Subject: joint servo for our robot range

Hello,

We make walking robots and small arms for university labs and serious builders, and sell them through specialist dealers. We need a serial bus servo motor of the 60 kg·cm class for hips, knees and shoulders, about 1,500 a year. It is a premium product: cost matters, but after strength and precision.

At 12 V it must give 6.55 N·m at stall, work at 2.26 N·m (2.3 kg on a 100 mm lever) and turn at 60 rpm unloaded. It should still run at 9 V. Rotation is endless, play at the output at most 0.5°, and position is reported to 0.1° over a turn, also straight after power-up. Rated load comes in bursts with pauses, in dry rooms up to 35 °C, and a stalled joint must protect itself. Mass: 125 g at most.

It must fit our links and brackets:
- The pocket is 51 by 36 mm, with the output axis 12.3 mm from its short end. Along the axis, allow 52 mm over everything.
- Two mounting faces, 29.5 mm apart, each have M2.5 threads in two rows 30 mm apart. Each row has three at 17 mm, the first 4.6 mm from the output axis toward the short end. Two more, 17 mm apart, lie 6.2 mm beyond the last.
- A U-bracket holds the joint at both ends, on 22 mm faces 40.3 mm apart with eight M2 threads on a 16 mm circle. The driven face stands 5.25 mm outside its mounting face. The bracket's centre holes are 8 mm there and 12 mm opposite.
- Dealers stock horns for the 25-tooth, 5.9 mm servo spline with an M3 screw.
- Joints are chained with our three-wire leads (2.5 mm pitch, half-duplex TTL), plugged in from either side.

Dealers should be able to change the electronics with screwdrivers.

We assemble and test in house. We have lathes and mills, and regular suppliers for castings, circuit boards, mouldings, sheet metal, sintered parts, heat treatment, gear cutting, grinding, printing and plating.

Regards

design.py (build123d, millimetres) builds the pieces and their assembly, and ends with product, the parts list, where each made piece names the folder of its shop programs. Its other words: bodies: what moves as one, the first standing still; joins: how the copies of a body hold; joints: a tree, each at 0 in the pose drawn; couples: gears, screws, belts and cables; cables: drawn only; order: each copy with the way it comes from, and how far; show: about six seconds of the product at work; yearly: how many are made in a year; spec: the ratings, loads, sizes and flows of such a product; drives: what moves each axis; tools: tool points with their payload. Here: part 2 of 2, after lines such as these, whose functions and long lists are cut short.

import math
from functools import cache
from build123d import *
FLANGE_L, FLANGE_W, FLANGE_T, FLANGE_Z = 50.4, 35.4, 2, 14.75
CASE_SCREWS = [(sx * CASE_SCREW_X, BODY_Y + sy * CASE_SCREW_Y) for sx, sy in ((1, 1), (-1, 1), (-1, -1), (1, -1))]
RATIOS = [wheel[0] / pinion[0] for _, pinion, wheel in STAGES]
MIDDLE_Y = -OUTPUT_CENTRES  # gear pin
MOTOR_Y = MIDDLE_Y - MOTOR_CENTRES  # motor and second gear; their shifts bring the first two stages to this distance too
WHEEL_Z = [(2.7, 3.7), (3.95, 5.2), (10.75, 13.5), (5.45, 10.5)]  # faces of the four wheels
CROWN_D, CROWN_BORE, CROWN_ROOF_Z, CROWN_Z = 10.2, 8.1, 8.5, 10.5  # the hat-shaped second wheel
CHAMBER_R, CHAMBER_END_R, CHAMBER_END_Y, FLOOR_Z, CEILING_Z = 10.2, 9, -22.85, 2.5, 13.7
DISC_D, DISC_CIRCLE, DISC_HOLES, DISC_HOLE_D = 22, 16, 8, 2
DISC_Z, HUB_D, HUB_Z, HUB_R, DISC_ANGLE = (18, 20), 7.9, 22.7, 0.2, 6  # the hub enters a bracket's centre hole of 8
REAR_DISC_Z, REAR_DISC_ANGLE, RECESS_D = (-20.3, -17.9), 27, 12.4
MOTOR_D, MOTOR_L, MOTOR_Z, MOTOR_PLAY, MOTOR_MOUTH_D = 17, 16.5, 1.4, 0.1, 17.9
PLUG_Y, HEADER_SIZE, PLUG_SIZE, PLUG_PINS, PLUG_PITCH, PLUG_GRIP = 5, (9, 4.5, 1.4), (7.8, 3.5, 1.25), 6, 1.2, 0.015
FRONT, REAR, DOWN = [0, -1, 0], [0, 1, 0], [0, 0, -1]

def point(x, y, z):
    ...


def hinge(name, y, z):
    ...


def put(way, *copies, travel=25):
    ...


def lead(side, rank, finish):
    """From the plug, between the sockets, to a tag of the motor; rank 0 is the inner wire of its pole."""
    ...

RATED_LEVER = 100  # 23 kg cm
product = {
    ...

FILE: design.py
    "bodies": {  # the inner rings slip on their journals and turn with them
        "case": ["Middle shell-1"],
        "output": ["Output gear-1", "Front bearing inner-1", "Deck bearing inner-1", "Magnet carrier-1", "Magnet-1", "Drive disc-1", "Drive screw-1"],
        "third gear": ["Third wheel-1", "Third pinion-1"],
        "second gear": ["Second wheel-1", "Second pinion-1"],
        "first gear": ["First wheel-1", "First pinion-1"],
        "rotor": ["Motor shaft-1", "Motor pinion-1"],
        "rear disc": ["Rear disc-1"],
    },
    # Every screw is set with thread locker, retaining compound fills the flanks of the toothed holes, and the gears are greased; none is drawn
    "joins": [
        ["Gear pin-1", "Middle shell-1", "press"], ["Tower bush-1", "Middle shell-1", "press"],
        ["Dowel-1", "Middle shell-1", "press"], ["Dowel-2", "Middle shell-1", "press"],
        ["Pin insert-1", "Front cover-1", "press"], ["Cover bush-1", "Front cover-1", "press"],
        ["Deck bearing outer-1", "Middle shell-1", "press"], ["Front bearing outer-1", "Front cover-1", "press"],
        ["Motor pinion-1", "Motor shaft-1", "press"], ["First pinion-1", "First wheel-1", "press"],
        ["Second pinion-1", "Second wheel-1", "press"], ["Third pinion-1", "Third wheel-1", "press"],
        ["Magnet carrier-1", "Output gear-1", "glue"], ["Magnet-1", "Magnet carrier-1", "glue"], ["Film-1", "Rear cover-1", "glue"],
        ["Bus socket-1", "Control board-1", "solder"], ["Bus socket-2", "Control board-1", "solder"],
        ["Motor header-1", "Control board-1", "solder"],
        ["Motor plug-1", "Motor header-1", "press"],  # held by its contacts and a friction lock
    ],
    "joints": [
        hinge("output", 0, CEILING_Z),  # no stop: absolute over one turn, counted over seven each way, endless at constant speed
        hinge("third gear", MIDDLE_Y, WHEEL_Z[2][0]),
        hinge("second gear", MOTOR_Y, CROWN_Z),
        hinge("first gear", MIDDLE_Y, WHEEL_Z[0][1]),
        hinge("rotor", MOTOR_Y, MOTOR_Z),
        hinge("rear disc", 0, REAR_DISC_Z[1]),
    ],
    "couples": [
        {"follows": "third gear", "drive": "output", "ratio": -RATIOS[3], "between": ["Third pinion-1", "Output gear-1"]},
        {"follows": "second gear", "drive": "third gear", "ratio": -RATIOS[2], "between": ["Second pinion-1", "Third wheel-1"]},
        {"follows": "first gear", "drive": "second gear", "ratio": -RATIOS[1], "between": ["First pinion-1", "Second wheel-1"]},
        {"follows": "rotor", "drive": "first gear", "ratio": -RATIOS[0], "between": ["Motor pinion-1", "First wheel-1"]},
    ],
    # At the current limit the motor gives 25 mN m, and the gearing, at 75 per cent, 6.7 N m.
    "drives": [{"joint": "output", "by": ["Motor-1", "Motor shaft-1"], "rated": 2.26, "peak": 6.55, "speed": 360, "brake": False}],
    "tools": [{"on": "Drive disc-1", "at": point(RATED_LEVER, 0, DISC_Z[1]), "payload_kg": 2.3}],  # on the user's lever, which is not drawn
    # Supply: 9 to 12 V from the host's bus, on either socket (J1, J2, wired in parallel); 1.7 A at rated load, 5 A at stall.
    # It feeds the bridge and the drivers of its upper gates, U6 and U7.
    # 3.3 V: regulator U1, 20 mA, for the controller U2, the encoder U3, the bus buffer U4, the current amplifier U5 and the thermistor.
    # Motor: bridge Q1 to Q4 over a shunt, header J3 (6 A a pole), and three 28 AWG wires to each tag. The encoder faces the magnet from the board.
    # The comparator in U5 ends each pulse at 5 A through the controller's break input, so a reversal draws no more than a stall.
    # The 3 A bus sockets bear the stall current only briefly, so chained servos under load each need a feed of their own.
    # Thermal compound beds the motor's can in the shell and the thermistor on the can; it is not drawn
    # Rated load is intermittent duty, or needs a metal bracket to take its heat. Firmware reckons the winding's temperature from
    # the current and the thermistor, and cuts the torque back before 125 C, and after 0.5 s of stall at the latest
    # There is no brake and no stop input: the host disables the torque or cuts the supply.
    # When the supply fails, Q5 and Q6, held on by the motor's own voltage, short its leads through R1, 3.3 ohm, to slow a sinking joint.
    "cables": [lead(side, rank, finish) for side, finish in ((1, "red plastic"), (-1, "black plastic")) for rank in range(PLUG_PINS // 2)],
    "order": [
        {"put": ["Middle shell-1"]},
        put(FRONT, "Tower bush-1", "Dowel-1", "Dowel-2"),
        put(FRONT, "Deck bearing outer-1", "Deck bearing inner-1"),
        {"group": "motor", "steps": [{"put": ["Motor-1", "Motor shaft-1"]}, put(FRONT, "Motor pinion-1")]},
        put(REAR, "@motor"),
        put(FRONT, "Motor screw-1", "Motor screw-2"),
        {"group": "first gear", "steps": [{"put": ["First pinion-1"]}, put(REAR, "First wheel-1")]},
        {"put": ["@first gear"], "path": [[0, 0, 2.8], [0, -20, 0]]},
        put(FRONT, "Gear pin-1"),
        {"group": "second gear", "steps": [{"put": ["Second wheel-1"]}, put(FRONT, "Second pinion-1")]},
        put(FRONT, "@second gear"),
        put(FRONT, "Thrust shim-1"),
        put(FRONT, "Output gear-1"),
        {"group": "third gear", "steps": [{"put": ["Third pinion-1"]}, put(FRONT, "Third wheel-1")]},
        put(FRONT, "@third gear"),
        {"group": "front cover", "steps": [{"put": ["Front cover-1"]}, put(REAR, "Pin insert-1", "Cover bush-1"),
                                           put(REAR, "Front bearing outer-1", "Front bearing inner-1")]},
        put(FRONT, "@front cover"),
        {"group": "magnet", "steps": [{"put": ["Magnet carrier-1"]}, put(REAR, "Magnet-1")]},
        put(REAR, "@magnet"),
        {"group": "board", "steps": [{"put": ["Control board-1"]}, put(REAR, "Motor header-1", "Bus socket-1", "Bus socket-2")]},
        put(REAR, "@board"),
        put(REAR, "Board screw-1", "Board screw-2"),
        put(REAR, "Motor plug-1"),
        {"group": "rear cover", "steps": [{"put": ["Rear cover-1"]}, put(FRONT, "Film-1")]},
        put(REAR, "@rear cover"),
        put(REAR, *[f"Case screw-{i + 1}" for i in range(len(CASE_SCREWS))], travel=40),
        put(FRONT, "Drive disc-1"),
        put(FRONT, "Drive screw-1"),
        put(REAR, "Idler washer-1"),
        put(REAR, "Rear disc-1"),
        put(REAR, "Idler bush-1"),
        put(REAR, "Rear screw-1"),
    ],
    "show": [{"move": {"output": angle, "rear disc": angle}, "seconds": seconds} for angle, seconds in ((90, 1), (-90, 1.2), (180, 1.4), (-180, 1.6), (0, 1))],
    "spec": {
        "grams": 103.2,
        "size": [FLANGE_W, None, FLANGE_L],
        "volts": 12,
        "watts": 18,
        "mates": [["Drive disc-1", f"PCD {DISC_CIRCLE}"], ["Rear disc-1", f"PCD {DISC_CIRCLE}"], ["Front cover-1", "M2.5"], ["Rear cover-1", "M2.5"]],
        "loads": [{"joint": "output", "newton_metres": 6.55}],
    },
}
